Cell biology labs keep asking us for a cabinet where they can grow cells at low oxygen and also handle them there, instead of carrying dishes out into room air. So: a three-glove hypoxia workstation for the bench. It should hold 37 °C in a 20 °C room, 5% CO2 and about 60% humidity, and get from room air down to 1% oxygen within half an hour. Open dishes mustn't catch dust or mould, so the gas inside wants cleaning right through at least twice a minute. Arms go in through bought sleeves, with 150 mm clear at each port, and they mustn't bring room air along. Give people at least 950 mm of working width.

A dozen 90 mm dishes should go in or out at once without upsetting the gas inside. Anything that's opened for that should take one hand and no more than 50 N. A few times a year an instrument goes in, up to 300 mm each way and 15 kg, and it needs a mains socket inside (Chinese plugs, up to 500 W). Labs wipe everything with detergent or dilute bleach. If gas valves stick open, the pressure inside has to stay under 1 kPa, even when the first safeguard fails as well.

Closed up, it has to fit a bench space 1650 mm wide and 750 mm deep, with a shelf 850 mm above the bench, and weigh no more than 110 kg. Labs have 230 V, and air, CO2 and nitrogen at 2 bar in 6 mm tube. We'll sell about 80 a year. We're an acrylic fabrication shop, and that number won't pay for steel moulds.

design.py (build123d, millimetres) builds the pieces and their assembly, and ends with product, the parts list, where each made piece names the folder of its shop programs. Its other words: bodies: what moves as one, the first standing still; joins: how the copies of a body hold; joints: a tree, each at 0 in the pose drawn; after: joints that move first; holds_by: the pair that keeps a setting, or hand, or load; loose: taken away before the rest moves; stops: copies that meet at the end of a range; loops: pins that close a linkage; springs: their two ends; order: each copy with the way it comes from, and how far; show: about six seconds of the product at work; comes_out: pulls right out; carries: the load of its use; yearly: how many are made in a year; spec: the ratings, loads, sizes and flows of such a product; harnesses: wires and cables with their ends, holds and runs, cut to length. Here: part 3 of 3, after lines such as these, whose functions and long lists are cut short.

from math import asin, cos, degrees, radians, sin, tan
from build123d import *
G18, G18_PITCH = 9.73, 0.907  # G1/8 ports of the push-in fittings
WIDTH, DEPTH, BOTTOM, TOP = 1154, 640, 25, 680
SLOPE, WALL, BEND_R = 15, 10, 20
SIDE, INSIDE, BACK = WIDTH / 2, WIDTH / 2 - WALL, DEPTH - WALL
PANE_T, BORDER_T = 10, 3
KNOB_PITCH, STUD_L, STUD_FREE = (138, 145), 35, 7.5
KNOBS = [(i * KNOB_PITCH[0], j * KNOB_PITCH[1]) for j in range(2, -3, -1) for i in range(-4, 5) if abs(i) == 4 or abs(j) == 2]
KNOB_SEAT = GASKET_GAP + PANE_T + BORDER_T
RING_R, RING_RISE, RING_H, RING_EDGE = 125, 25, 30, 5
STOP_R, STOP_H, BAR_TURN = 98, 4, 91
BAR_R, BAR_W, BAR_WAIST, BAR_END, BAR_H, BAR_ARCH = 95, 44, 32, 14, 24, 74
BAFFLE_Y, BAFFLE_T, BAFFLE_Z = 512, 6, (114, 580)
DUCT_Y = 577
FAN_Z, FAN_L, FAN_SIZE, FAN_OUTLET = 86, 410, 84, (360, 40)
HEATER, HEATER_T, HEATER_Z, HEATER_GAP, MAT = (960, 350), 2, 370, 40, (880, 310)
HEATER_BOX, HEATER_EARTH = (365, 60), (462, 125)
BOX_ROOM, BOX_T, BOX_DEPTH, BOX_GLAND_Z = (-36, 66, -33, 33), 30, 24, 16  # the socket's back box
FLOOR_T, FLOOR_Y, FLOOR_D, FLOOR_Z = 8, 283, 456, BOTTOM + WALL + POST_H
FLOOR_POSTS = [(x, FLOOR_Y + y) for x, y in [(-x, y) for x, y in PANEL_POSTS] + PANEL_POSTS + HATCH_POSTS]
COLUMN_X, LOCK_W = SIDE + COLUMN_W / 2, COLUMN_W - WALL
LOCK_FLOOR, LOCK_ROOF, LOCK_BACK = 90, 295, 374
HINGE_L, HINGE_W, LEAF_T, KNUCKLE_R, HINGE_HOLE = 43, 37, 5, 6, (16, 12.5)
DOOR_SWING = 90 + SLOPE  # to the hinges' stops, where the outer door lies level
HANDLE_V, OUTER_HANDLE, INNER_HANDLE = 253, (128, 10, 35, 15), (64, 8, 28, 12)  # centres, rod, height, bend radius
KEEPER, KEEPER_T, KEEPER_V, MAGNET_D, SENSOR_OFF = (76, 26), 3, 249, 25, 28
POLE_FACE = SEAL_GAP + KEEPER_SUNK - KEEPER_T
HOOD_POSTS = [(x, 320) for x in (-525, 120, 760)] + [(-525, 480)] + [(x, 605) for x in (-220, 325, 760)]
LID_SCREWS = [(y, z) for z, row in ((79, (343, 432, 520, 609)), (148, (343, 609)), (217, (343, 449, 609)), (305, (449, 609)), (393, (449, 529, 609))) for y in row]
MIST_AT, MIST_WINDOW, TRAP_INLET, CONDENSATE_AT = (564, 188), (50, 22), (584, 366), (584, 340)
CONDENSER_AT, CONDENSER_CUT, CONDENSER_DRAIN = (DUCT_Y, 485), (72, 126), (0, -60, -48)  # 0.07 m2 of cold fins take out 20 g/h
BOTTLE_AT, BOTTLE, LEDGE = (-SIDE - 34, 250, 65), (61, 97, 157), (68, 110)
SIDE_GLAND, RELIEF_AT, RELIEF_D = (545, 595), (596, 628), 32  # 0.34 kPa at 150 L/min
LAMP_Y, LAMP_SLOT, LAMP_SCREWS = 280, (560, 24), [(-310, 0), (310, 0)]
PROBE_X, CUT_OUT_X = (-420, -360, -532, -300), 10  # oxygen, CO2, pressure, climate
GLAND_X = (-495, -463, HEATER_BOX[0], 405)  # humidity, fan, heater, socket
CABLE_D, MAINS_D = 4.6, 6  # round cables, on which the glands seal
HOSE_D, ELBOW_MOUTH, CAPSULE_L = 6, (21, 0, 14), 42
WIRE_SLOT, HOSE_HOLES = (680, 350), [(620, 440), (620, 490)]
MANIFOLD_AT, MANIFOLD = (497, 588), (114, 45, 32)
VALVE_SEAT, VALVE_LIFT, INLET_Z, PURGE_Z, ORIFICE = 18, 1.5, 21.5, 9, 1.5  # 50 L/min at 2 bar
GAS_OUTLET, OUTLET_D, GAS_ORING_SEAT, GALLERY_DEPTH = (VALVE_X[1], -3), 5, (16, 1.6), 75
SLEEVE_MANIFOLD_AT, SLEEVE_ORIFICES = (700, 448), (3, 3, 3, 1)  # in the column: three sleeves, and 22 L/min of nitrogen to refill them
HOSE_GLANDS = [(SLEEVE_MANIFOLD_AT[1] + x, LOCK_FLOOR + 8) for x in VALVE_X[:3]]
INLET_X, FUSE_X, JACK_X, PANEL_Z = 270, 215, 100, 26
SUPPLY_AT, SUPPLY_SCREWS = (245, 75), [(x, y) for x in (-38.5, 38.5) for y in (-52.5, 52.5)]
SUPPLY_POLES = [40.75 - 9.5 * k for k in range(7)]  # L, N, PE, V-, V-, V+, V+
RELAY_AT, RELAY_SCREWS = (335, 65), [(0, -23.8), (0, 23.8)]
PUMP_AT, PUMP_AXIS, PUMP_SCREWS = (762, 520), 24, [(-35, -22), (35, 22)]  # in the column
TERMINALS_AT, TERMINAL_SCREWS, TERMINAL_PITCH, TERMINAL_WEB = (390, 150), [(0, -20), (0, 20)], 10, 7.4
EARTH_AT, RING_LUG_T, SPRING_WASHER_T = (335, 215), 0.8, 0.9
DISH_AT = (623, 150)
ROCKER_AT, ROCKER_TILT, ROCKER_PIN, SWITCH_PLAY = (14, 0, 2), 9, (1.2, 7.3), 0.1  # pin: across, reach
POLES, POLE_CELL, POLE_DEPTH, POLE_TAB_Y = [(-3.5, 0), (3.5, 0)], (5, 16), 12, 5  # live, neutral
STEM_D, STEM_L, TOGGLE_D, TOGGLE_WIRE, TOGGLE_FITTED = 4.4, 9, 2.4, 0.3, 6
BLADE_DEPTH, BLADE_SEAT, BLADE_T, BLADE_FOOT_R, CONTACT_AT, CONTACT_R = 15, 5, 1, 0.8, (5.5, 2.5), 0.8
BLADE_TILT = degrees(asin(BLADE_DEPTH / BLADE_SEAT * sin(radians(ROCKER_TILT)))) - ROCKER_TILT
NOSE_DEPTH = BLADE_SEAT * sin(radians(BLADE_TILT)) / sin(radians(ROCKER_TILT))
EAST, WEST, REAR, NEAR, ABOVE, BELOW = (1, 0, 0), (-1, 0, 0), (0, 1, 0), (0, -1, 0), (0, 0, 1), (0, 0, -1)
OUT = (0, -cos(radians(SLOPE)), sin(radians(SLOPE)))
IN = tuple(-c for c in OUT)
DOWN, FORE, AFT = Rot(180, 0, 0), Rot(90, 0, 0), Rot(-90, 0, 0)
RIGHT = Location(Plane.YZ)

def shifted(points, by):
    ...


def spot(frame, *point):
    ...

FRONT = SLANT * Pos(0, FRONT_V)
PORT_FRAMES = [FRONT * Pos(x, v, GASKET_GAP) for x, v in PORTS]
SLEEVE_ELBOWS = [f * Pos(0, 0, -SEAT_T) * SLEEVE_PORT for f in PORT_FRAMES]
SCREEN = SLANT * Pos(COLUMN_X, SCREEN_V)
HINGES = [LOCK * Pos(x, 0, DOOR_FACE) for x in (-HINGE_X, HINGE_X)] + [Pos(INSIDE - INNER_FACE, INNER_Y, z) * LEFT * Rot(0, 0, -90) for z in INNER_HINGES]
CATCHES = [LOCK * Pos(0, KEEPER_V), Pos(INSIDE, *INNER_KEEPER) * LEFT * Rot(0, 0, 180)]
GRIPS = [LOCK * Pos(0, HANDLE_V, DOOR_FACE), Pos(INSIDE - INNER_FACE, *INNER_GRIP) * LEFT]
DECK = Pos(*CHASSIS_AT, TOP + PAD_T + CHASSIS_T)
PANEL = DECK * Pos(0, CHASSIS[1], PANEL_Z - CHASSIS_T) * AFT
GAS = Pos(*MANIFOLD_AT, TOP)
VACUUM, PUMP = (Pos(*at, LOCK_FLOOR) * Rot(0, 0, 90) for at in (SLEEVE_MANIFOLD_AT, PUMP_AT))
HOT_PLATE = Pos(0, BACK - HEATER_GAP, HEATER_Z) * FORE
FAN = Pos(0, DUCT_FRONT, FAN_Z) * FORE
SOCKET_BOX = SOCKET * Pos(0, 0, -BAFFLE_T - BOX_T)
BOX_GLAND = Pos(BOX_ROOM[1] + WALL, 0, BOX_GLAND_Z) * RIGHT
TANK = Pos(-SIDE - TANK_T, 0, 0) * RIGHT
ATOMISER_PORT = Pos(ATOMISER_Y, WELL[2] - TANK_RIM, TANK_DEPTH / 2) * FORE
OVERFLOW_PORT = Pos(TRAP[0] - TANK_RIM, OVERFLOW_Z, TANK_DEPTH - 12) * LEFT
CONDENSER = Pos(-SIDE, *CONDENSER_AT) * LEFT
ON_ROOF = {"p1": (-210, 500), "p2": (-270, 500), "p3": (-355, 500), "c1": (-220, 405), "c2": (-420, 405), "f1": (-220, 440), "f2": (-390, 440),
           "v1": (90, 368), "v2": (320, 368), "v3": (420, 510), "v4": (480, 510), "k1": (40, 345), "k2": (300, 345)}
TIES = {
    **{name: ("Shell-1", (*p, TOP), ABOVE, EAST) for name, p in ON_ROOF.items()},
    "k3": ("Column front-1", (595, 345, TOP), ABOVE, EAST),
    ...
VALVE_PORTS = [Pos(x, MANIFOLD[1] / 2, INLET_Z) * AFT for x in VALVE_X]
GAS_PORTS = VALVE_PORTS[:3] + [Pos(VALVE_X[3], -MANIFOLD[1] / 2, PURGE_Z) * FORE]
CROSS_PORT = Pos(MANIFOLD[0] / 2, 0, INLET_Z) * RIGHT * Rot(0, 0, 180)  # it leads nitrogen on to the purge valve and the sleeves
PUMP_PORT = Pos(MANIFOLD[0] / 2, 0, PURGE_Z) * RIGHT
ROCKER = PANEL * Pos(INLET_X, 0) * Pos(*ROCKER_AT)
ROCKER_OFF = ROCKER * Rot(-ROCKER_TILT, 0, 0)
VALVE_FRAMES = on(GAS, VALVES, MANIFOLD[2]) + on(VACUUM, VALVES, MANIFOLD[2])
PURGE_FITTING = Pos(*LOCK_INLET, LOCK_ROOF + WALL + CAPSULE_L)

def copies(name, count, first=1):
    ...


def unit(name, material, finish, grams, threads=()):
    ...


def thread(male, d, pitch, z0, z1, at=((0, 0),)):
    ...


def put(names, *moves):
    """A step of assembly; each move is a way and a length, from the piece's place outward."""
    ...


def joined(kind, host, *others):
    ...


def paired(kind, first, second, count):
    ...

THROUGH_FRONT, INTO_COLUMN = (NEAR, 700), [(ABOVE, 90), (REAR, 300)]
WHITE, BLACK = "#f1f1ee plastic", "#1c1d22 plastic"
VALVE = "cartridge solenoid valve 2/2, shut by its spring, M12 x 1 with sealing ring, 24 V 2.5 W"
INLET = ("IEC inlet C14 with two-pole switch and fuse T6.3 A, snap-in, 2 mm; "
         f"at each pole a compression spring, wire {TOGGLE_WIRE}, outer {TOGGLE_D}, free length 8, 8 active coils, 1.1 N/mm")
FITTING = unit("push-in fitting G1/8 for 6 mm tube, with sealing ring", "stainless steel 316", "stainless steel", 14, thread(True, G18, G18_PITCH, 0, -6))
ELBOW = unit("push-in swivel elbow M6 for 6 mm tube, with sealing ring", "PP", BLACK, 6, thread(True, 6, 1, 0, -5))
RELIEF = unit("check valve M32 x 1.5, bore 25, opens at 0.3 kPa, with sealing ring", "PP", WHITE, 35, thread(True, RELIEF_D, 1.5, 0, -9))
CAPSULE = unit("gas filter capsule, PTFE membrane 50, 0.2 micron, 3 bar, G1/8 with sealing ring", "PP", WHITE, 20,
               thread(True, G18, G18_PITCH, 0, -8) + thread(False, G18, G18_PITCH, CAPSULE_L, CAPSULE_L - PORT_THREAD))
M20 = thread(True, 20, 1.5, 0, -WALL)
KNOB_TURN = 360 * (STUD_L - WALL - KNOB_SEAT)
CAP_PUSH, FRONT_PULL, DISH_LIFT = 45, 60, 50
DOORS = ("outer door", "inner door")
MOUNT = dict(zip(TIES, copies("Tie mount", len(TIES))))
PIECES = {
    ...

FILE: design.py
    "Condenser": unit("through-wall Peltier condenser with epoxy-coated fins, drip tray, gasket and guarded fan, 24 V 20 W", "aluminium", "black paint", 750),
    "Filler plug": unit("knurled filler plug M20 with sealing ring", "PP", BLACK, 12, M20),
    "Drain coupling": unit("self-sealing quick coupling G1/8, with sealing ring", "PP", WHITE, 4, thread(True, G18, G18_PITCH, 0, -6)),
    "Waste bottle": unit("rectangular bottle 500 mL, vented cap with a port for 6 mm tube", "HDPE", WHITE, 60),
    "Relief valve": RELIEF, "Check valve": RELIEF,
    "Gas fitting": FITTING, "Purge fitting": FITTING, "Overflow fitting": FITTING, "Condensate fitting": FITTING, "Sleeve fitting": FITTING,
    "Sleeve elbow": ELBOW, "Nitrogen elbow": ELBOW,
    "Gas valve": unit(VALVE, "stainless steel 430", BLACK, 60, thread(True, 12, 1, 0, -6)),
    "Valve plunger": unit(VALVE, "stainless steel 430", "stainless steel", 7),
    "Inlet filter": CAPSULE, "Purge filter": CAPSULE,
    "Gallery plug": unit("blanking plug G1/8 with sealing ring", "stainless steel 316", "stainless steel", 6, thread(True, G18, G18_PITCH, 0, -6)),
    "Power supply": unit("switch-mode power supply in a vented case, 230 V to 24 V, 108 W", "aluminium", "aluminium", 340,
                         thread(False, 3, 0.5, 0, 2.5, SUPPLY_SCREWS)),
    "Relay": unit("zero-crossing solid-state relay 230 V 10 A, input 24 V", "PBT-GF30 V0", WHITE, 103),
    "Vacuum pump": unit("diaphragm vacuum pump on a damped foot, with hydrophobic intake filter, 12 L/min, 24 V 10 W", "PA6-GF30", "dark grey plastic", 240),
    "Terminal strip": unit("terminal strip, 6 poles at 10 mm, 450 V", "PA6", WHITE, 23),
    "Mains inlet": unit(INLET, "PA6 V0", BLACK, 28),
    "Rocker": unit(INLET, "PC", "red plastic", 1.5),
    "Switch spring": unit(INLET, "spring steel", "steel", 0.04),
    "Switch plunger": unit(INLET, "PA6 V0", WHITE, 0.03),
    "Contact blade": unit(INLET, "brass C260", "silver", 0.16),
    "Socket fuse": unit("panel fuse holder M12 x 1 with fuse 5 x 20, T3.15 A 250 V", "PBT-GF30 V0", BLACK, 8, thread(True, 12, 1, 0, -12)),
    "Fuse nut": unit("panel nut M12 x 1", "PA6 V0", BLACK, 0.5, thread(False, 12, 1, 0, 4)),
    "Tie mount": unit("self-adhesive cable tie mount 20 x 20", "PA6", WHITE, 0.8),
    "Dish": {**unit("Petri dish 90", "PS medical", "clear", 9), "prop": True},
}
PIECES["Shell"]["threads"] = [{"male": False, "d": 6, "pitch": 1, "from": spot(FRONT, *p, 0), "to": spot(FRONT, *p, -WALL)} for p in KNOBS]

# Glue is gap-filling two-part acrylic cement between acrylic pieces, epoxy at magnets and keepers, and the adhesive back of gaskets, mat and tie mounts.
# Studs, door sensors and the screws that pierce the chamber are set in neutral silicone, which seals their threads; it is not listed
JOINS = [
    *joined("glue", "Shell-1", "Left wall-1", "Right wall-1", "Rear wall-1", "Bulkhead-1", "Lamp window-1", "Front gasket-1",
            *copies("Floor post", len(FLOOR_POSTS)), *copies("Chassis pad", 6)),
    *joined("glue", "Rear wall-1", *copies("Heater pad", 4)),
    *joined("glue", "Baffle-1", "Socket box-1", *copies("Baffle pad", 2)),
    *[[f"Hood post-{k}", "Shell-1" if x < SIDE else "Column front-1", "glue"] for k, (x, y) in enumerate(HOOD_POSTS, 1)],
    *joined("glue", "Left wall-1", "Rear wall-1", "Bulkhead-1", "Side strip-1", "Water tank-1", "Bottle ledge-1", *copies("Cover post", 6)),
    *joined("glue", "Right wall-1", "Rear wall-1", "Bulkhead-1", "Column front-1", "Column floor-1", "Airlock back-1", "Airlock roof-1",
            "Hinge pad-1", "Inner gasket-1", "Door magnet-2"),
    *joined("glue", "Column side-1", "Column floor-1", "Airlock back-1", "Airlock roof-1", "Column front-1"),
    *joined("glue", "Airlock back-1", "Column floor-1", "Airlock roof-1"),
    *joined("glue", "Column front-1", "Column floor-1", "Airlock roof-1", "Outer gasket-1", "Door magnet-1"),
    *joined("glue", "Outer door-1", "Door window-1", "Keeper-1"),
    ["Front border-1", "Front pane-1", "glue"],
    ["Baffle seal-1", "Bulkhead-1", "glue"],
    ["Keeper-2", "Inner door-1", "glue"],
    ["Heater mat-1", "Heater plate-1", "glue"],
    *joined("glue", "Shelf-1", *copies("Shelf bracket", 4), *copies("Shelf lug", 2)),
    *joined("glue", "Cap holder-1", *copies("Shelf bracket", 2, 2)),
    ["Shelf lug-1", "Shelf bracket-1", "glue"],
    ["Shelf lug-2", "Shelf bracket-4", "glue"],
    *paired("glue", "Cap seal", "Port cap", 3),
    *joined("press", "Socket-1", *copies("Screw cover", 2)),
    *joined("press", "Chassis-1", *copies("Standoff", 6), *copies("Clinch nut M3", 2), *copies("Clinch nut M4", 2), "Earth stud-1"),
    ["Earth stud-2", "Heater plate-1", "press"],
    ["Mains inlet-1", "Chassis-1", "snap"],
    *[[f"Floor panel-{n}", post, "rests"] for n, first in ((1, 1), (2, 7)) for post in copies("Floor post", 6, first)],
    *[[f"Shelf bracket-{k}", f"Floor panel-{n}", "rests"] for k, n in ((1, 1), (2, 1), (3, 2), (4, 2))],
    *[[MOUNT[name], tie[0], "glue"] for name, tie in TIES.items()],
    *[["Floor hatch-1", post, "rests"] for post in copies("Floor post", 4, 13)],
    ["Tray-1", "Shell-1", "rests"],
    ["Carbon sachet-1", "Tray-1", "rests"],
    ["Waste bottle-1", "Bottle ledge-1", "rests"],
]

ORDER = [
    # The cemented body
    put("Shell-1"),
    put("Left wall-1", (WEST, 30)),
    put("Bulkhead-1", (REAR, 140)),
    put("Right wall-1", (EAST, 30)),
    put("Rear wall-1", (REAR, 30)),
    put(copies("Heater pad", 4), THROUGH_FRONT),
    put("Column floor-1", (EAST, 30)),
    put("Airlock back-1", (EAST, 240)),
    put("Airlock roof-1", (EAST, 240)),
    put("Column front-1", (EAST, 240)),
    put("Column side-1", (EAST, 30)),
    put(copies("Floor post", len(FLOOR_POSTS)), (ABOVE, 120), THROUGH_FRONT),
    put("Side strip-1", (EAST, 100), THROUGH_FRONT),
    put("Lamp window-1", (BELOW, 120), THROUGH_FRONT),
    put("Hinge pad-1", (WEST, 100), THROUGH_FRONT),
    put(copies("Hood post", 7) + copies("Chassis pad", 6), (ABOVE, 30)),
    put(["Water tank-1", "Bottle ledge-1"] + copies("Cover post", 6), (WEST, 30)),
    put("Hinge strip-1", (OUT, 40)),
    put(copies("Strip screw", 2), (OUT, 40)),
    # What passes through its skin
    put(copies("Foot", 6), (BELOW, 30)),
    put(copies("Foot screw", 6), (BELOW, 50)),

    *[put([f"Stud-{k}" for k in row], (IN, STUD_L + 15), (way, 80), THROUGH_FRONT)
      for row, way in ((range(2, 9), BELOW), (range(17, 24), ABOVE), ((10, 12, 14), EAST), ((11, 13, 15), WEST),
                       ([1], (1, 0, -1)), ([9], (-1, 0, -1)), ([16], (1, 0, 1)), ([24], (-1, 0, 1)))],
    put(copies("Stud nut", 24), (OUT, 40)),
    put(["Door magnet-1", "Door sensor-1", "Outer gasket-1"], (OUT, 60)),
    put(["Door magnet-2", "Door sensor-2", "Inner gasket-1"], (WEST, 100), THROUGH_FRONT),
    {"group": "purge inlet", "steps": [put("Purge filter-1"), put("Purge fitting-1", (ABOVE, 30))]},
    put("@purge inlet", (ABOVE, 30), (REAR, 400)),
    put(copies("Hose gland", 3), (WEST, 12), (ABOVE, 150), (WEST, 100), THROUGH_FRONT),
    put(copies("Drain coupling", 2, 3), (EAST, 20), (REAR, 200)),
    put("Check valve-1", (REAR, 300)),
    put(["Touch screen-1", "Display-1"], (OUT, 60)),
    put(copies("Screen screw", 4), (IN, 40), (REAR, 500)),
    put("Condensate fitting-1", (EAST, 100), THROUGH_FRONT),
    put("Atomiser-1", (BELOW, 25), (WEST, 90)),
    put("Overflow fitting-1", (NEAR, 20), (WEST, 90)),
    put("Filler plug-1", (ABOVE, 20), (WEST, 90)),
    put(["Relief valve-1", "Gland-3", "Tank gasket-1"], (WEST, 90)),
    put(["Condenser-1", "Tank lid-1", "Waste bottle-1"], (WEST, 90)),
    put(copies("Condenser screw", 4) + copies("Lid screw", len(LID_SCREWS)) + copies("Drain coupling", 2), (WEST, 90)),
    put(copies("Gland", 2) + copies("Mains gland", 2) + ["Oxygen sensor-1", "CO2 sensor-1", "Pressure sensor-1", "Climate sensor-1", "Overheat cut-out-1", "Lamp-1"],
        (ABOVE, 140)),
    put(copies("Lamp screw", 2), (ABOVE, 90)),
    {"group": "gas block", "steps": [
        put("Manifold-1"),
        put("Nitrogen elbow-1", (EAST, 20)),
        put(copies("Gas fitting", 3), (REAR, 20)),
        put("Gas fitting-4", (NEAR, 20)),
        put("Gallery plug-1", (WEST, 20)),
        put("Gas O-ring-1", (BELOW, 20))]},
    put("Inlet filter-1", (BELOW, 220), THROUGH_FRONT),
    put("@gas block", (ABOVE, 90)),
    put(copies("Manifold screw", 4), (ABOVE, 90)),
    *[put([f"Gas valve-{k}", f"Valve plunger-{k}"], (ABOVE, 90)) for k in (1, 2, 3, 4)],
    {"group": "sleeve block", "steps": [
        put("Sleeve manifold-1"),
        put(copies("Sleeve fitting", 4), (WEST, 20)),
        put("Sleeve fitting-5", (REAR, 20)),
        put("Gallery plug-2", (NEAR, 20))]},
    put("@sleeve block", *INTO_COLUMN),
    put(copies("Manifold screw", 4, 5) + ["Vacuum pump-1"], *INTO_COLUMN),
    put(copies("Pump screw", 2), *INTO_COLUMN),
    *[put([f"Gas valve-{k}", f"Valve plunger-{k}"], *INTO_COLUMN) for k in (5, 6, 7, 8)],
    {"group": "electrics", "steps": [
        put("Chassis-1"),
        put(copies("Standoff", 6) + copies("Clinch nut M3", 2) + copies("Clinch nut M4", 2) + ["Earth stud-1"], (BELOW, 20)),
        put(["Mains inlet-1", "Rocker-1"] + copies("Switch spring", 2) + copies("Switch plunger", 2) + copies("Contact blade", 2), (REAR, 40)),
        put(["Socket fuse-1", "Pedal jack-1"], (REAR, 40)),
        put(["Fuse nut-1", "Jack nut-1"], (NEAR, 35), (ABOVE, 50)),
        put(["Power supply-1", "Relay-1", "Terminal strip-1", "Control board-1", "Earth washer-1"], (ABOVE, 60)),
        put(copies("Supply screw", 4), (BELOW, 20)),
        put(copies("Unit screw", 2) + copies("Terminal screw", 2) + copies("Board screw", 6) + ["Earth nut-1"], (ABOVE, 60))]},
    put("@electrics", (ABOVE, 90)),
    put(copies("Chassis screw", 6), (ABOVE, 90)),
    put([MOUNT[n] for n in (*ON_ROOF, "k3", "m1")], (ABOVE, 90)),
    put([MOUNT["k4"], MOUNT["k5"]], ((1, 0, 1), 30), (REAR, 500)),
    put([MOUNT[n] for n in ("f3", "f4", "s1", "s2")], (NEAR, 20), (BELOW, 20), THROUGH_FRONT),
    put(MOUNT["k6"], (WEST, 20), (REAR, 300)),
    put([MOUNT[n] for n in ("c3", "c4", "c5")], (WEST, 90)),
    put([MOUNT[n] for n in ("h1", "h2", "h3")], (ABOVE, 120), THROUGH_FRONT),
    # The duct and the workspace
    put("Fan-1", (ABOVE, 150), THROUGH_FRONT),
    put(copies("Fan screw", 4), (NEAR, 30), (ABOVE, 120), THROUGH_FRONT),
    put(copies("Spacer", 4), THROUGH_FRONT),
    {"group": "heater", "steps": [
        put("Heater plate-1"),
        put("Earth stud-2", (REAR, 20)),
        put(["Heater mat-1", "Earth washer-2"], (NEAR, 30)),
        put("Earth nut-2", (NEAR, 30))]},
    put("@heater", THROUGH_FRONT),
    put(copies("Plate screw", 4), THROUGH_FRONT),
    put("Baffle seal-1", THROUGH_FRONT),
    {"group": "baffle", "steps": [put("Baffle-1"), put(["Socket box-1"] + copies("Baffle pad", 2), (REAR, 40)), put("Mains gland-3", (EAST, 30))]},
    {**put("@baffle", (EAST, 45), THROUGH_FRONT), "turn": {"at": [2 - INSIDE, BAFFLE_Y, 0], "axis": BELOW, "angle": 25}},
    put(copies("Baffle screw", 4), (NEAR, 30), (EAST, 60), THROUGH_FRONT),
    put(copies("Baffle screw", 4, 5), (NEAR, 30), (WEST, 60), THROUGH_FRONT),
    put("Socket-1", THROUGH_FRONT),
    put(copies("Socket screw", 2), THROUGH_FRONT),
    put(copies("Screw cover", 2), THROUGH_FRONT),
    put(copies("HEPA filter", 2), (NEAR, 20), (BELOW, 120), THROUGH_FRONT),
    put(copies("Filter screw", 8), (NEAR, 60), (BELOW, 120), THROUGH_FRONT),
    put("Floor panel-1", (ABOVE, 5), (EAST, 60), THROUGH_FRONT),
    put("Floor panel-2", (ABOVE, FLOOR_T + 0.5), (WEST, 60), THROUGH_FRONT),
    {"group": "shelf", "steps": [put("Shelf-1"), put(copies("Shelf bracket", 4), (BELOW, 40)), put(copies("Shelf lug", 2) + ["Cap holder-1"], (REAR, 200))]},
    put("@shelf", (ABOVE, 10), THROUGH_FRONT),
    put(copies("Shelf screw", 2), THROUGH_FRONT),
    put("Tray-1", (ABOVE, 100), THROUGH_FRONT),
    put("Carbon sachet-1", (ABOVE, 100), THROUGH_FRONT),
    put("Floor hatch-1", (ABOVE, 40), THROUGH_FRONT),
    # Doors
    put("Dish-1", (ABOVE, 80), (EAST, COLUMN_X - DISH_AT[0]), THROUGH_FRONT),
    {"group": "outer door", "steps": [
        put("Outer door-1"),
        put(["Door window-1", "Keeper-1"], (IN, 20)),
        put("Outer handle-1", (OUT, 20)),
        put(copies("Sealing washer", 2), (IN, 30)),
        put(copies("Handle screw", 2), (IN, 30)),
        *[put([f"Hinge leaf-{k}", f"Hinge base-{k}", f"Hinge adjuster-{k}"], (OUT, 60)) for k in (1, 2)],
        put(copies("Leaf screw", 4), (OUT, 60))]},
    put("@outer door", (OUT, 60)),
    put(copies("Base screw", 4), (OUT, 60)),
    {"group": "inner door", "steps": [
        put("Inner door-1"),
        put("Keeper-2", (EAST, 20)),
        put("Inner handle-1", (WEST, 20)),
        put(copies("Sealing washer", 2, 3), (EAST, 30)),
        put(copies("Handle screw", 2, 3), (EAST, 30)),
        *[put([f"Hinge leaf-{k}", f"Hinge base-{k}", f"Hinge adjuster-{k}"], (WEST, 60)) for k in (3, 4)],
        put(copies("Leaf screw", 4, 5), (WEST, 60))]},
    put("@inner door", (WEST, 100), THROUGH_FRONT),
    put(copies("Base screw", 4, 5), (WEST, 100), THROUGH_FRONT),
    # The front and the covers
    put("Front gasket-1", (OUT, 60)),
    *[{"group": f"cap {k}", "steps": [
        put(f"Port cap-{k}"),
        put([f"Cap seal-{k}", f"Bar O-ring-{k}"], (OUT, 30)),
        put(f"Cap bar-{k}", (OUT, 30)),
        put(f"Thrust washer-{k}", (IN, 30)),
        put(f"Bar screw-{k}", (IN, 50))]} for k in (1, 2, 3)],
    *[{"group": f"seat {k}", "steps": [put(f"Seat ring-{k}"), put(f"Sleeve elbow-{k}", (f.z_axis.direction, 20))]} for k, f in enumerate(SLEEVE_ELBOWS, 1)],
    {"group": "front", "steps": [
        put("Front pane-1"),
        put(copies("Port O-ring", 3, 4) + copies("Rim O-ring", 3), (OUT, 30)),
        put(["Front border-1"] + copies("Port ring", 3), (OUT, 30)),
        put(copies("Port O-ring", 3), (IN, 30)),
        *[put(f"@seat {k}", (IN, 30)) for k in (1, 2, 3)],
        put(copies("Ring screw", 24), (IN, 40)),
        *[{**put(f"@cap {k}", (IN, CAP_PUSH)), "turn": {"at": spot(f, 0, 0, 0), "axis": OUT, "angle": 90}} for k, f in enumerate(PORT_FRAMES, 1)]]},
    put("@front", (OUT, 100)),
    put(copies("Star knob", 24), (OUT, 60)),
    put("Column back-1", (REAR, 30)),
    put(copies("Back screw", 4), (REAR, 30)),
    put("Side cover-1", (WEST, 100)),
    put(copies("Cover screw", 6), (WEST, 30)),
    put("Hood-1", (ABOVE, 100)),
    put(copies("Hood screw", 7), (ABOVE, 30)),
]

# Wiring: the nets on each of the board's plugs, and what each 24 V load takes. Each of the rails A to D has its own fuse
PLUGS = {
    "J1": ["VIN", "GND"],
    "J2": ["PEDAL", "GND"],  # a triple foot switch, whose pedals are told apart by their resistors
    "J3": ["+5V", "GND", "O2", "+5V", "GND", "CO2", "+5V", "GND", "PRESSURE", "+5V", "GND", "TEMP", "RH"],
    "J4": ["+24VA", "COOL", "+24VA", "MIST"],
    "J5": ["+24VB", "GND", "TX", "RX", "+24VB", "LOCK1", "+24VB", "DOOR1", "+24VB", "LOCK2", "+24VB", "DOOR2"],
    "J6": ["+24VC", "VALVE1", "+24VC", "VALVE2", "+24VC", "VALVE3", "+24VC", "VALVE4", "+24VC", "HEAT"],
    "J7": ["+24VD", "LAMP"],
    "J9": ["+24VD", "FAN"],
    "J10": ["+24VC", "VALVE5", "+24VC", "VALVE6", "+24VC", "VALVE7", "+24VC", "VALVE8", "+24VC", "PUMP"],
}
LOAD_WATTS = {"SCREEN": 5, "PUMP": 10, "FAN": 15, "MIST": 12, "COOL": 20, "LAMP": 10, "LOCK1": 6, "LOCK2": 6, "HEAT": 0.3, **{f"VALVE{k}": 2.5 for k in range(1, 9)}}
SIGNAL, MAINS_AMPS, HEATER_AMPS, SOCKET_AMPS = "AWG24", 5.2, 1.6, 3


def end(copy, by, at, out, **more):
    return {"on": copy, "by": by, "at": at, "out": out, **more}


def tied(*names):
    return {n: {"tie": MOUNT[n], "at": [a + 8 * f for a, f in zip(*TIES[n][1:3])], "along": TIES[n][3]} for n in names}


def roof_gland(copy, k):
    return {"by": copy, "at": (GLAND_X[k], DUCT_Y, TOP + 12), "along": BELOW}


def board_end(plug, **more):
    return {"board": "Control board-1", "ref": plug, "keyed": "label and length", **more}


def cores(plug):
    """Net, pin at both ends, colour and amps of each wire on a plug; a 24 V pin feeds the load on the next pin."""
    nets, colours = PLUGS[plug], {"+24V": "red", "+5V": "orange", "GND": "black"}
    watts = [LOAD_WATTS.get(nets[k + (net[:4] == "+24V")], 5 * (net[:4] in ("+24V", "GND"))) for k, net in enumerate(nets)]
    return [[net, str(k + 1), str(k + 1), colours.get(net[:4], "white"), round(watts[k] / 24 + 0.01, 2)] for k, net in enumerate(nets)]


def loom(name, plugs, ends, holds, trunk, *branches):
    """A harness of single wires from plugs of the board, whose pins are dealt out in turn; each end comes with its number of wires."""
    near = [(plug, core) for plug in plugs for core in cores(plug)]
    far = [f"{key}.{pin}" for key, (count, _) in ends.items() for pin in range(1, count + 1)]
    return {"name": name, "after": "Fan-1", "holds": holds, "runs": [{"via": trunk, "cover": "ties"} if holds else trunk, *branches],
            "ends": {**{plug: board_end(plug) for plug in plugs}, **{key: e for key, (_, e) in ends.items()}},
            "wires": [[net, f"{plug}.{pin}", to, f"{SIGNAL} {colour}", amps] for (plug, (net, pin, _, colour, amps)), to in zip(near, far)]}


def terminals(side, half):
    return end("Terminal strip-1", "ferrule", spot(DECK * Pos(*TERMINALS_AT), 9.5 * side, 1.5 * TERMINAL_PITCH * half, 5), (side, 0, 0), row=REAR, pitch=TERMINAL_PITCH)


def supply_poles(**poles):
    pins = {name: spot(DECK * Pos(*SUPPLY_AT), SUPPLY_POLES[k], 62.5, 12) for name, k in poles.items()}
    return end("Power supply-1", "ferrule", [sum(c) / len(pins) for c in zip(*pins.values())], REAR, pins=pins)


def inlet_tabs(**tabs):
    pins = {name: spot(PANEL, INLET_X + x, y, -24) for name, (x, y) in tabs.items()}
    return end("Mains inlet-1", "spade 4.8", [sum(c) / len(pins) for c in zip(*pins.values())], NEAR, pins=pins)


def switch_tabs(side, **others):
    live, neutral = shifted(POLES, (ROCKER_AT[0], side * POLE_TAB_Y))
    return inlet_tabs(L=live, N=neutral, **others)


def hose(name, first, second, *way):
    return {"name": name, "after": "Fan-1", "ends": {"a": first, "b": second}, "holds": {}, "runs": [["a", *way, "b"]],
            "cables": [{"kind": "PU hose 6x4", "d": HOSE_D, "from": "a", "to": "b"}]}


def pushed_in(copy, frame):
    return end(copy, "fitting", spot(frame, 0, 0, 19), tuple(frame.z_axis.direction))


def valve_leads(numbers, out):
    return {f"valve{k}": (2, end(f"Gas valve-{k}", "lead", spot(VALVE_FRAMES[k - 1], 0, -12, 15), out)) for k in numbers}


PROBES = {"o2": (3, "Oxygen sensor-1"), "co2": (3, "CO2 sensor-1"), "pressure": (3, "Pressure sensor-1"), "climate": (4, "Climate sensor-1")}
HARNESSES = [
    loom("Probes", ["J3"], {key: (n, end(copy, f"JST XH {n}", (x, DUCT_Y, TOP + 30), ABOVE, row=EAST, keyed="label and length")) for x, (key, (n, copy)) in zip(PROBE_X, PROBES.items())},
         tied("p1", "p2", "p3"), ["J3", 130, "p1", 65, "p2", 90, "p3", 130, "o2"], {"via": ["p3", 230, "pressure"], "cover": "twisted"}, ["p2", 110, "climate"], ["p3", 110, "co2"]),
    {"name": "Fan", "after": "Fan-1",
     "ends": {"board": board_end("J9", fitted_in_place=True), "fan": end("Fan-1", "lead", spot(FAN, -FAN_L / 2 - 40, 0, -FAN_SIZE / 2), WEST)},
     "holds": {**tied("f1", "f2", "f3", "f4"), "roof": roof_gland("Gland-2", 1)},
     "runs": [["board", 140, "f1", 180, "f2", 190, "roof", 190, "f3", 355, "f4", 320, "fan"]],
     "cables": [{"kind": "2x0.25 cable", "d": CABLE_D, "from": "board", "to": "fan", "cores": cores("J9")}]},
    {"name": "Humidity", "after": "Fan-1",
     "ends": {"board": board_end("J4", fitted_in_place=True), "jacket": {"by": "strip", "at": (-SIDE - 8, 480, 495), "along": BELOW},
              "condenser": end("Condenser-1", "lead", spot(CONDENSER, 36, -40, 12), NEAR),
              "atomiser": end("Atomiser-1", "lead", spot(TANK * ATOMISER_PORT, -20, 0, 12), NEAR)},
     "holds": {**tied("c1", "c2", "c3", "c4", "c5"), "roof": roof_gland("Gland-1", 0), "wall": {"by": "Gland-3", "at": (-SIDE - 12, *SIDE_GLAND), "along": WEST}},
     "runs": [["board", 140, "c1", 210, "c2", 230, "roof", 160, "wall", 125, "c3", 35, "jacket", 90, "condenser"],
              {"via": ["jacket", 255, "c4", 245, "c5", 165, "atomiser"], "cover": "sleeve"}],
     "cables": [{"kind": "4x0.25 cable", "d": CABLE_D, "from": "board", "to": "jacket", "cores": cores("J4")}],
     "wires": [[net, f"jacket.{pin}", far, f"0.25 mm2 {colour}", amps]
               for (net, pin, _, colour, amps), far in zip(cores("J4"), ("condenser.1", "condenser.2", "atomiser.1", "atomiser.2"))]},
    loom("Column", ["J5", "J10"],
         {"screen": (4, end("Touch screen-1", "JST XH 4", spot(SCREEN, 0, -30, -28), IN, row=EAST)),
          **{key: (2, end(copy, "lead", spot(f, x, 0, POLE_FACE - length), way)) for k, f, way in zip((1, 2), CATCHES, (IN, EAST))
             for key, copy, x, length in ((f"magnet{k}", f"Door magnet-{k}", 0, 29), (f"sensor{k}", f"Door sensor-{k}", SENSOR_OFF, 31))},
          **valve_leads((5, 6, 7, 8), EAST), "pump": (2, end("Vacuum pump-1", "lead", spot(PUMP, -42, 0, PUMP_AXIS), NEAR))},
         tied("k1", "k2", "k3", "k4", "k5", "k6"),
         ["J5", 145, "k1", 270, "k2", 305, "k3", 270, (*WIRE_SLOT, TOP - 5), "k4", 320, "k5", 140, "magnet1"], ["J10", 110, "k1"],
         {"via": ["k4", 225, "screen"], "cover": "twisted"}, ["k5", 140, "sensor1"], ["k5", 155, "magnet2"], ["k5", 135, "sensor2"],
         {"via": ["k4", 435, "k6"], "cover": "ties"}, ["k6", 165, "pump"], *[["k6", 165, f"valve{k}"] for k in (5, 6, 7, 8)]),
    loom("Valves", ["J6"],
         {**valve_leads((1, 2, 3, 4), NEAR), "relay": (2, end("Relay-1", "ferrule", spot(DECK * Pos(*RELAY_AT), 0, -30, 17), NEAR, row=EAST, pitch=25.4))},
         tied("v1", "v2", "v3", "v4"),
         ["J6", 110, "v1", 240, "v2", 195, "v3", 65, "v4", 115, "valve4"], ["v1", 135, "relay"], ["v3", 100, "valve1"], ["v3", 115, "valve2"], ["v4", 100, "valve3"]),
    loom("Lamp", ["J7"], {"lamp": (2, end("Lamp-1", "lead", (-97, LAMP_Y + 18, TOP + 9), REAR))}, {}, ["J7", 130, "lamp"]),
    loom("Pedal", ["J2"], {"pedal": (2, end("Pedal jack-1", "solder", spot(PANEL, JACK_X, 0, -13), NEAR, row=EAST, pitch=4))}, {}, ["J2", 145, "pedal"]),
    {"name": "24 V", "after": "Fan-1", "ends": {"board": {"board": "Control board-1", "ref": "J1"}, "supply": supply_poles(plus=5, minus=4)}, "holds": {},
     "runs": [["supply", 130, "board"]],
     "wires": [["VIN", "supply.plus", "board.1", "AWG18 red", 3.8], ["GND", "supply.minus", "board.2", "AWG18 black", 3.8]]},
    {"name": "Switch links", "after": "Fan-1", "holds": {}, "runs": [["fuse", 36, "switch"]],
     "ends": {"fuse": inlet_tabs(L=(-2, -7), N=(-15.5, 7)), "switch": switch_tabs(-1)},
     "wires": [[f"{pole} in", f"fuse.{pole}", f"switch.{pole}", f"0.75 mm2 {colour}", MAINS_AMPS] for pole, colour in (("L", "brown"), ("N", "blue"))]},
    {"name": "Mains", "after": "Fan-1",
     "ends": {"inlet": switch_tabs(1, PE=(-11.5, 0)),
              "earth": end("Earth stud-1", "ring M4", spot(DECK, *EARTH_AT, 0), WEST, row=ABOVE),
              "supply": supply_poles(L=0, N=1, PE=2),
              "relay": end("Relay-1", "ferrule", spot(DECK * Pos(*RELAY_AT), 0, 30, 17), REAR, row=EAST, pitch=25.4),
              "fuse": end("Socket fuse-1", "spade 4.8", spot(PANEL, FUSE_X, 0, -32), NEAR, row=EAST, pitch=8),
              "cut-out": end("Overheat cut-out-1", "spade 4.8", (CUT_OUT_X, DUCT_Y, TOP + 30), ABOVE, row=REAR, pitch=10),
              "socket": terminals(-1, -1), "heater": terminals(-1, 1)},
     "holds": tied("m1"),
     "runs": [["inlet", 75, "m1", 70, "socket"], ["supply", 65, "m1"], ["earth", 60, "m1"], ["m1", 55, "heater"], ["m1", 85, "relay"],
              ["fuse", 145, "m1"], ["cut-out", 205, "m1"]],
     "wires": [[net, a, b, f"0.75 mm2 {colour}", amps] for net, colour, chain in (
         ("L", "brown", [("inlet.L", "fuse.1", SOCKET_AMPS), ("inlet.L", "relay.1", 2.2), ("relay.1", "supply.L", 0.6)]),
         ("L socket", "brown", [("fuse.2", "socket.1", SOCKET_AMPS)]),
         ("L switched", "black", [("relay.2", "cut-out.1", HEATER_AMPS)]),
         ("HOT", "black", [("cut-out.2", "heater.1", HEATER_AMPS)]),
         ("N", "blue", [("inlet.N", "socket.2", SOCKET_AMPS), ("inlet.N", "heater.2", 2.2), ("heater.2", "supply.N", 0.6)]),
         ("PE", "green-yellow", [("inlet.PE", "earth.1", 0), ("earth.1", "socket.3", 0), ("inlet.PE", "heater.3", 0), ("heater.3", "supply.PE", 0)]))
         for a, b, amps in chain]},
    {"name": "Heater", "after": "Plate screw-1",
     "ends": {"terminals": terminals(1, 1), "mat": end("Heater mat-1", "mould", spot(HOT_PLATE * Pos(*HEATER_BOX), 0, 20, 13), ABOVE)},
     "holds": {"roof": roof_gland("Mains gland-1", 2)},
     "runs": [["terminals", 130, "roof", 250, "mat"]],
     "cables": [{"kind": "3x0.75 silicone cable", "d": MAINS_D, "from": "terminals", "to": "mat",
                 "cores": [["HOT", "1", "1", "brown", HEATER_AMPS], ["N", "2", "2", "blue", HEATER_AMPS], ["PE", "3", "3", "green-yellow", 0]]}]},
    # The cable's earth core comes out of the moulding again; its lug is tinned, and sealed over with silicone once tight
    {"name": "Heater earth", "after": "Plate screw-1", "holds": {}, "runs": [["mat", 110, "earth"]],
     "ends": {"mat": end("Heater mat-1", "lead", spot(HOT_PLATE * Pos(*HEATER_BOX), 20, 0, 13), EAST),
              "earth": end("Earth stud-2", "ring M4", spot(HOT_PLATE, *HEATER_EARTH, HEATER_T), BELOW, row=NEAR)},
     "wires": [["PE", "mat.1", "earth.1", "0.75 mm2 green-yellow silicone"]]},
    # The loop below the box sheds drips, and lets the baffle swing out
    {"name": "Socket", "after": "Plate screw-1",
     "ends": {"terminals": terminals(1, -1), "socket": end("Socket-1", "ferrule", spot(SOCKET_BOX, 21, 0, BOX_GLAND_Z), EAST, row=ABOVE, pitch=10)},
     "holds": {"roof": roof_gland("Mains gland-2", 3), **tied("s1", "s2"),
               "box": {"by": "Mains gland-3", "at": spot(SOCKET_BOX * BOX_GLAND, 0, 0, 12), "along": WEST, "after": "@baffle"}},
     "runs": [["terminals", 180, "roof", 200, "s1", 145, "s2", 640, (520, 615, 130), (450, 590, 55), (375, 555, 120), "box", 62, "socket"]],
     "cables": [{"kind": "3x0.75 silicone cable", "d": MAINS_D, "from": "terminals", "to": "socket",
                 "cores": [["L socket", "1", "1", "brown", SOCKET_AMPS], ["N", "2", "2", "blue", SOCKET_AMPS], ["PE", "3", "3", "green-yellow", 0]]}]},
    hose("Purge hose", pushed_in("Gas fitting-4", GAS * GAS_PORTS[3]), pushed_in("Purge fitting-1", PURGE_FITTING),
         530, (*HOSE_HOLES[0], TOP + 10), (*HOSE_HOLES[0], TOP - 30)),
    hose("Refill hose", end("Nitrogen elbow-1", "fitting", spot(GAS * CROSS_PORT, *ELBOW_MOUTH), NEAR), pushed_in("Sleeve fitting-4", VACUUM * VALVE_PORTS[3]),
         720, (*HOSE_HOLES[1], TOP + 10), (*HOSE_HOLES[1], TOP - 30), (*HOSE_HOLES[1], LOCK_FLOOR + 80)),
    hose("Vacuum hose", end("Vacuum pump-1", "fitting", spot(PUMP, 60, 0, PUMP_AXIS), REAR), pushed_in("Sleeve fitting-5", VACUUM * PUMP_PORT), 155),
    hose("Condensate hose", end("Condenser-1", "fitting", spot(CONDENSER, *CONDENSER_DRAIN), BELOW),
         pushed_in("Condensate fitting-1", Pos(-INSIDE, *CONDENSATE_AT) * RIGHT), 105),
    hose("Overflow hose", pushed_in("Overflow fitting-1", TANK * OVERFLOW_PORT), end("Waste bottle-1", "fitting", spot(Pos(*BOTTLE_AT), 0, 0, BOTTLE[2]), ABOVE), 220),
    # Under the floor, with slack for the front to come off its studs before they are unplugged
    {"name": "Sleeve hoses", "after": "Fan-1",
     "ends": {**{f"port{k}": end(f"Sleeve elbow-{k}", "fitting", spot(f, *ELBOW_MOUTH), EAST) for k, f in enumerate(SLEEVE_ELBOWS, 1)},
              **{f"valve{k}": pushed_in(f"Sleeve fitting-{k}", VACUUM * p) for k, p in enumerate(VALVE_PORTS[:3], 1)}},
     "holds": {**tied("h1", "h2", "h3"), **{f"wall{k}": {"by": f"Hose gland-{k}", "at": (INSIDE - 12, *p), "along": EAST} for k, p in enumerate(HOSE_GLANDS, 1)}},
     "runs": [["port1", 320, (-200, 45, 80), "h1", 320, "h2", 290, "h3"], ["port2", 320, (110, 45, 80), "h2"], ["port3", 380, (430, 45, 80), "h3"],
              *[["h3", length, f"wall{k}", 105, f"valve{k}"] for k, length in enumerate((215, 240, 270), 1)]],
     "cables": [{"kind": "white PU hose 6x4", "d": HOSE_D, "from": f"port{k}", "to": f"valve{k}"} for k in (1, 2, 3)]},
]


def act(name, joint, grip, at, by, *curve):
    return {"act": name, "joint": joint, "from": curve[0][0], "to": curve[-1][0], "grip": grip, "at": at, "hold": "Shell-1", "by": by, "curve": curve, "source": "worked"}


# Its coil frees a door's magnet before opening; in shutting, the magnet takes over the last half millimetre of the gasket's squeeze
OUTER_PULL = ("outer door", "Outer handle-1", spot(GRIPS[0], 0, 0, OUTER_HANDLE[2]), [["Outer door-1", "Outer gasket-1"], "friction of the bought torque hinges"])
INNER_PULL = ("inner door", "Inner handle-1", spot(GRIPS[1], 0, 0, INNER_HANDLE[2]), [["Inner door-1", "Inner gasket-1"], "friction of the bought torque hinges"])
BAR_GRIP = ("Cap bar-3", spot(PORT_FRAMES[2], 0, 0, BAR_END))
TWIST_LOCK = [["Cap bar-3", "Seat ring-3"], ["Cap seal-3", "Seat ring-3"], ["Bar O-ring-3", "Bar screw-3"]]
TOGGLE = [*copies("Switch spring", 2), *[[f"Switch plunger-{k}", f"Contact blade-{k}"] for k in (1, 2)]]
ACTS = [
    act("key press", "mains switch", "Rocker-1", spot(ROCKER, 0, -7, 4), TOGGLE, (0, 4), (6, 2.2), (12, 0), (17.5, -2), (18, 4)),
    act("outer door open", *OUTER_PULL, (0, 0), (1, 12), (20, 8), (DOOR_SWING, 3)),
    act("lift dish", "dish", "Dish-1", (*DISH_AT, LOCK_FLOOR + 8), [], (0, 0.1), (DISH_LIFT, 0.1)),
    act("outer door shut", *OUTER_PULL, (DOOR_SWING, 11), (20, 8), (1, 6), (0, 35)),
    act("unlock port", "bar 3", *BAR_GRIP, TWIST_LOCK, (0, 1400), (-5, 1100), (-70, 1100), (-78, 600), (-90, 50)),
    act("push port cap in", "cap 3", *BAR_GRIP, [["Port cap-3", "Seat ring-3"], "back pressure"], (0, 6), (5, -1), (CAP_PUSH, -1)),
    act("inner door open", *INNER_PULL, (0, 0), (1, 22), (10, 19), (DOOR_SWING, 19)),
    act("inner door shut", *INNER_PULL, (DOOR_SWING, 19), (1, 19), (0, 40)),
    act("draw port cap back", "cap 3", *BAR_GRIP, [["Port cap-3", "Seat ring-3"]], (CAP_PUSH, 1), (5, 2), (0, 2.5)),
    act("lock port", "bar 3", *BAR_GRIP, TWIST_LOCK, (-90, 50), (-80, 1600), (-78, 1100), (-1, 1100), (0, 1800)),
    act("undo star knob", "knob 5", "Star knob-5", spot(FRONT, *KNOBS[4], KNOB_SEAT + 13), [["Front pane-1", "Front gasket-1"], ["Star knob-5", "Stud-5"]],
        (0, 400), (30, 250), (500, 20), (KNOB_TURN, 10)),
    act("draw off the front", "front", "Port ring-2", spot(PORT_FRAMES[1], 0, RING_R + RING_RISE - 9, PANE_T + RING_H - 5), [["Front pane-1", "Stud-5"]],
        (0, 80), (3, 70), (FRONT_PULL, 35)),
]


def flow(gas, bar, inlet, outlet, valve, bore):
    return {"of": gas, "bar": bar, "in": spot(inlet, 0, 0, 15), "out": spot(outlet, 0, 0, 15), "open": {f"valve {valve}": VALVE_LIFT}, "shut": {f"valve {valve}": 0}, "bore": bore}


FLOWS = [
    *[flow(gas, 2, GAS * GAS_PORTS[k], GAS * Pos(*GAS_OUTLET, -WALL) * DOWN, k + 1, ORIFICE) for k, gas in enumerate(("air", "CO2", "nitrogen"))],
    flow("nitrogen", 2, GAS * GAS_PORTS[2], GAS * GAS_PORTS[3], 4, ORIFICE),
    {"of": "nitrogen", "bar": 2, "in": spot(GAS * GAS_PORTS[2], 0, 0, 15), "out": spot(GAS * CROSS_PORT, 15, *ELBOW_MOUTH[1:]), "bore": 2.5},
    *[flow(gas, bar, VACUUM * VALVE_PORTS[k], VACUUM * PUMP_PORT, k + 5, SLEEVE_ORIFICES[k]) for k, (gas, bar) in enumerate([("air", 0.05)] * 3 + [("nitrogen", 2)])],
]

product = {
    "name": "Three-port hypoxia workstation",
    "yearly": 80,
    "pieces": PIECES,
    "bodies": {
        "cabinet": ["Shell-1"],
        "outer door": ["Outer door-1", "Door window-1", "Outer handle-1", "Keeper-1", *copies("Handle screw", 2), *copies("Sealing washer", 2),
                       *copies("Hinge leaf", 2), *copies("Leaf screw", 4)],
        "inner door": ["Inner door-1", "Inner handle-1", "Keeper-2", *copies("Handle screw", 2, 3), *copies("Sealing washer", 2, 3),
                       *copies("Hinge leaf", 2, 3), *copies("Leaf screw", 4, 5)],
        "front": ["Front pane-1", "Front border-1", *copies("Ring screw", 24), *copies("Port O-ring", 6),
                  *[c for n in ("Port ring", "Seat ring", "Rim O-ring", "Sleeve elbow") for c in copies(n, 3)]],
        **{f"cap {k}": [f"Port cap-{k}", f"Cap seal-{k}", f"Bar O-ring-{k}"] for k in (1, 2, 3)},
        **{f"bar {k}": [f"Cap bar-{k}", f"Bar screw-{k}", f"Thrust washer-{k}"] for k in (1, 2, 3)},
        **{f"knob {k}": [f"Star knob-{k}"] for k in range(1, 25)},
        **{f"plunger {k}": [f"Valve plunger-{k}"] for k in range(1, 9)},
        "rocker": ["Rocker-1", *copies("Switch spring", 2)],
        **{f"switch plunger {k}": [f"Switch plunger-{k}"] for k in (1, 2)},
        **{f"blade {k}": [f"Contact blade-{k}"] for k in (1, 2)},
        "dish": ["Dish-1"],
    },
    "joins": JOINS,

    "joints": [
        # Shut, each door is held by its magnet, and the board frees one only while the other is shut; only the hinges are named
        *[{"name": door, "type": "hinge", "on": "cabinet", "moves": door, "at": spot(HINGES[k - 1], 0, 0, KNUCKLE_R), "axis": axis, "range": [0, DOOR_SWING],
           "holds_by": [f"Hinge leaf-{k}", f"Hinge base-{k}"]} for door, k, axis in zip(DOORS, (1, 3), (EAST, BELOW))],
        *[{"name": f"knob {k}", "type": "screw", "on": "cabinet", "moves": f"knob {k}", "at": spot(FRONT, *p, KNOB_SEAT), "axis": OUT, "pitch": 1,
           "range": [0, KNOB_TURN], "comes_out": True} for k, p in enumerate(KNOBS, 1)],
        # The knobs hold the front; only once they are off do hands hold it
        {"name": "front", "type": "slide", "on": "cabinet", "moves": "front", "at": spot(FRONT, 0, 0, 0), "axis": OUT, "range": [0, FRONT_PULL],
         "comes_out": True, "holds_by": "hand", "after": {f"knob {k}": KNOB_TURN for k in range(1, 25)}},
        # Locked, a cap's bar lies on the lip, drawn onto it by the squeezed seal; only when it is off its seat does the hand hold it
        *[{"name": f"cap {k}", "type": "slide", "on": "front", "moves": f"cap {k}", "at": spot(f, 0, 0, 0), "axis": IN,
           "range": [0, CAP_PUSH], "after": {f"bar {k}": -90}, "comes_out": True, "holds_by": "hand"} for k, f in enumerate(PORT_FRAMES, 1)],
        *[{"name": f"bar {k}", "type": "hinge", "on": f"cap {k}", "moves": f"bar {k}", "at": spot(f, 0, 0, 0), "axis": IN,
           "range": [-BAR_TURN, 0], "holds_by": [f"Bar O-ring-{k}", f"Bar screw-{k}"]} for k, f in enumerate(PORT_FRAMES, 1)],
        # Each plunger is lifted by its coil and shut by the spring inside the bought valve
        *[{"name": f"valve {k}", "type": "slide", "on": "cabinet", "moves": f"plunger {k}", "at": spot(f, 0, 0, VALVE_SEAT - MANIFOLD[2]), "axis": ABOVE,
           "range": [0, VALVE_LIFT]} for k, f in enumerate(VALVE_FRAMES, 1)],
        {"name": "mains switch", "type": "hinge", "on": "cabinet", "moves": "rocker", "at": spot(ROCKER, 0, 0, 0), "axis": EAST, "range": [0, 2 * ROCKER_TILT],
         "holds_by": ["Switch plunger-1", "Contact blade-1"]},
        *[{"name": f"switch plunger {k}", "type": "slide", "on": "rocker", "moves": f"switch plunger {k}", "at": spot(ROCKER_OFF, *p, -STEM_L),
           "axis": tuple(ROCKER_OFF.z_axis.direction), "range": [0, NOSE_DEPTH + BLADE_SEAT - BLADE_DEPTH]} for k, p in enumerate(POLES, 1)],
        *[{"name": f"blade {k}", "type": "hinge", "on": "cabinet", "moves": f"blade {k}", "at": spot(ROCKER, *p, -BLADE_DEPTH), "axis": WEST,
           "range": [0, 2 * BLADE_TILT]} for k, p in enumerate(POLES, 1)],
        {"name": "dish", "type": "slide", "on": "cabinet", "moves": "dish", "at": [*DISH_AT, LOCK_FLOOR], "axis": ABOVE, "range": [0, DISH_LIFT], "loose": True},
    ],
    "stops": [
        *[{"joint": door, "at": 0, "between": [f"Keeper-{k}", f"Door magnet-{k}"]} for k, door in enumerate(DOORS, 1)],
        *[{"joint": door, "at": DOOR_SWING, "between": [f"Hinge leaf-{k}", f"Hinge base-{k}"]} for door, k in zip(DOORS, (1, 3))],
        *[{"joint": f"bar {k}", "at": at, "between": [f"Cap bar-{k}", f"Seat ring-{k}"]} for k in (1, 2, 3) for at in (-BAR_TURN, 0)],
        *[{"joint": f"valve {k}", "at": at, "between": [f"Valve plunger-{k}", on]} for k, seat in enumerate(["Manifold-1"] * 4 + ["Sleeve manifold-1"] * 4, 1)
          for at, on in ((0, seat), (VALVE_LIFT, f"Gas valve-{k}"))],
        *[{"joint": "mains switch", "at": at, "between": ["Contact blade-1", "Mains inlet-1"]} for at in (0, 2 * ROCKER_TILT)],
    ],
    "loops": [{"between": [f"switch plunger {k}", f"blade {k}"], "at": spot(ROCKER_OFF, *p, -NOSE_DEPTH), "axis": EAST} for k, p in enumerate(POLES, 1)],
    "springs": [{"copy": f"Switch spring-{k}", "from": ["rocker", spot(ROCKER_OFF, *p, 0)], "to": [f"switch plunger {k}", spot(ROCKER_OFF, *p, -TOGGLE_FITTED)]}
                for k, p in enumerate(POLES, 1)],
    "order": ORDER,
    "harnesses": HARNESSES,
    "show": [
        {"light": True, "seconds": 0.5},
        {"move": {"outer door": DOOR_SWING}, "seconds": 1.2},
        {"move": {"outer door": 0}, "seconds": 1},
        {"move": {"valve 4": VALVE_LIFT, "bar 2": -90, "bar 3": -90}, "seconds": 1},
        {"move": {"valve 4": 0, "cap 2": CAP_PUSH, "cap 3": CAP_PUSH}, "seconds": 1},
        {"move": {"inner door": 90}, "seconds": 1.3},
    ],
    "carries": [{"on": ["Shelf-1"], "newtons": 80}, {"on": copies("Floor panel", 2), "newtons": 250}, {"on": ["Column floor-1"], "newtons": 50}],
    "spec": {
        "size": [1460, 668, 758], "grams": 92000, "volts": 230, "watts": 460, "hot": {"Heater mat-1": 85},  # the socket may draw 3 A more
        "mates": [["Dish-1", "dish 90"], ["Manifold-1", "G1/8"]],
        "wetted": ["Shell-1", "Front pane-1", "Floor panel-1", "Shelf-1", "Port cap-1", "Inner handle-1", "Tray-1", "Water tank-1", "Tank lid-1", "Atomiser-1"],
        "meets": ["water", "bleach"], "range_c": [15, 45],
        "loads": [{"in": "Manifold-1", "bar": 2}], "flows": FLOWS, "acts": ACTS,
    },
}
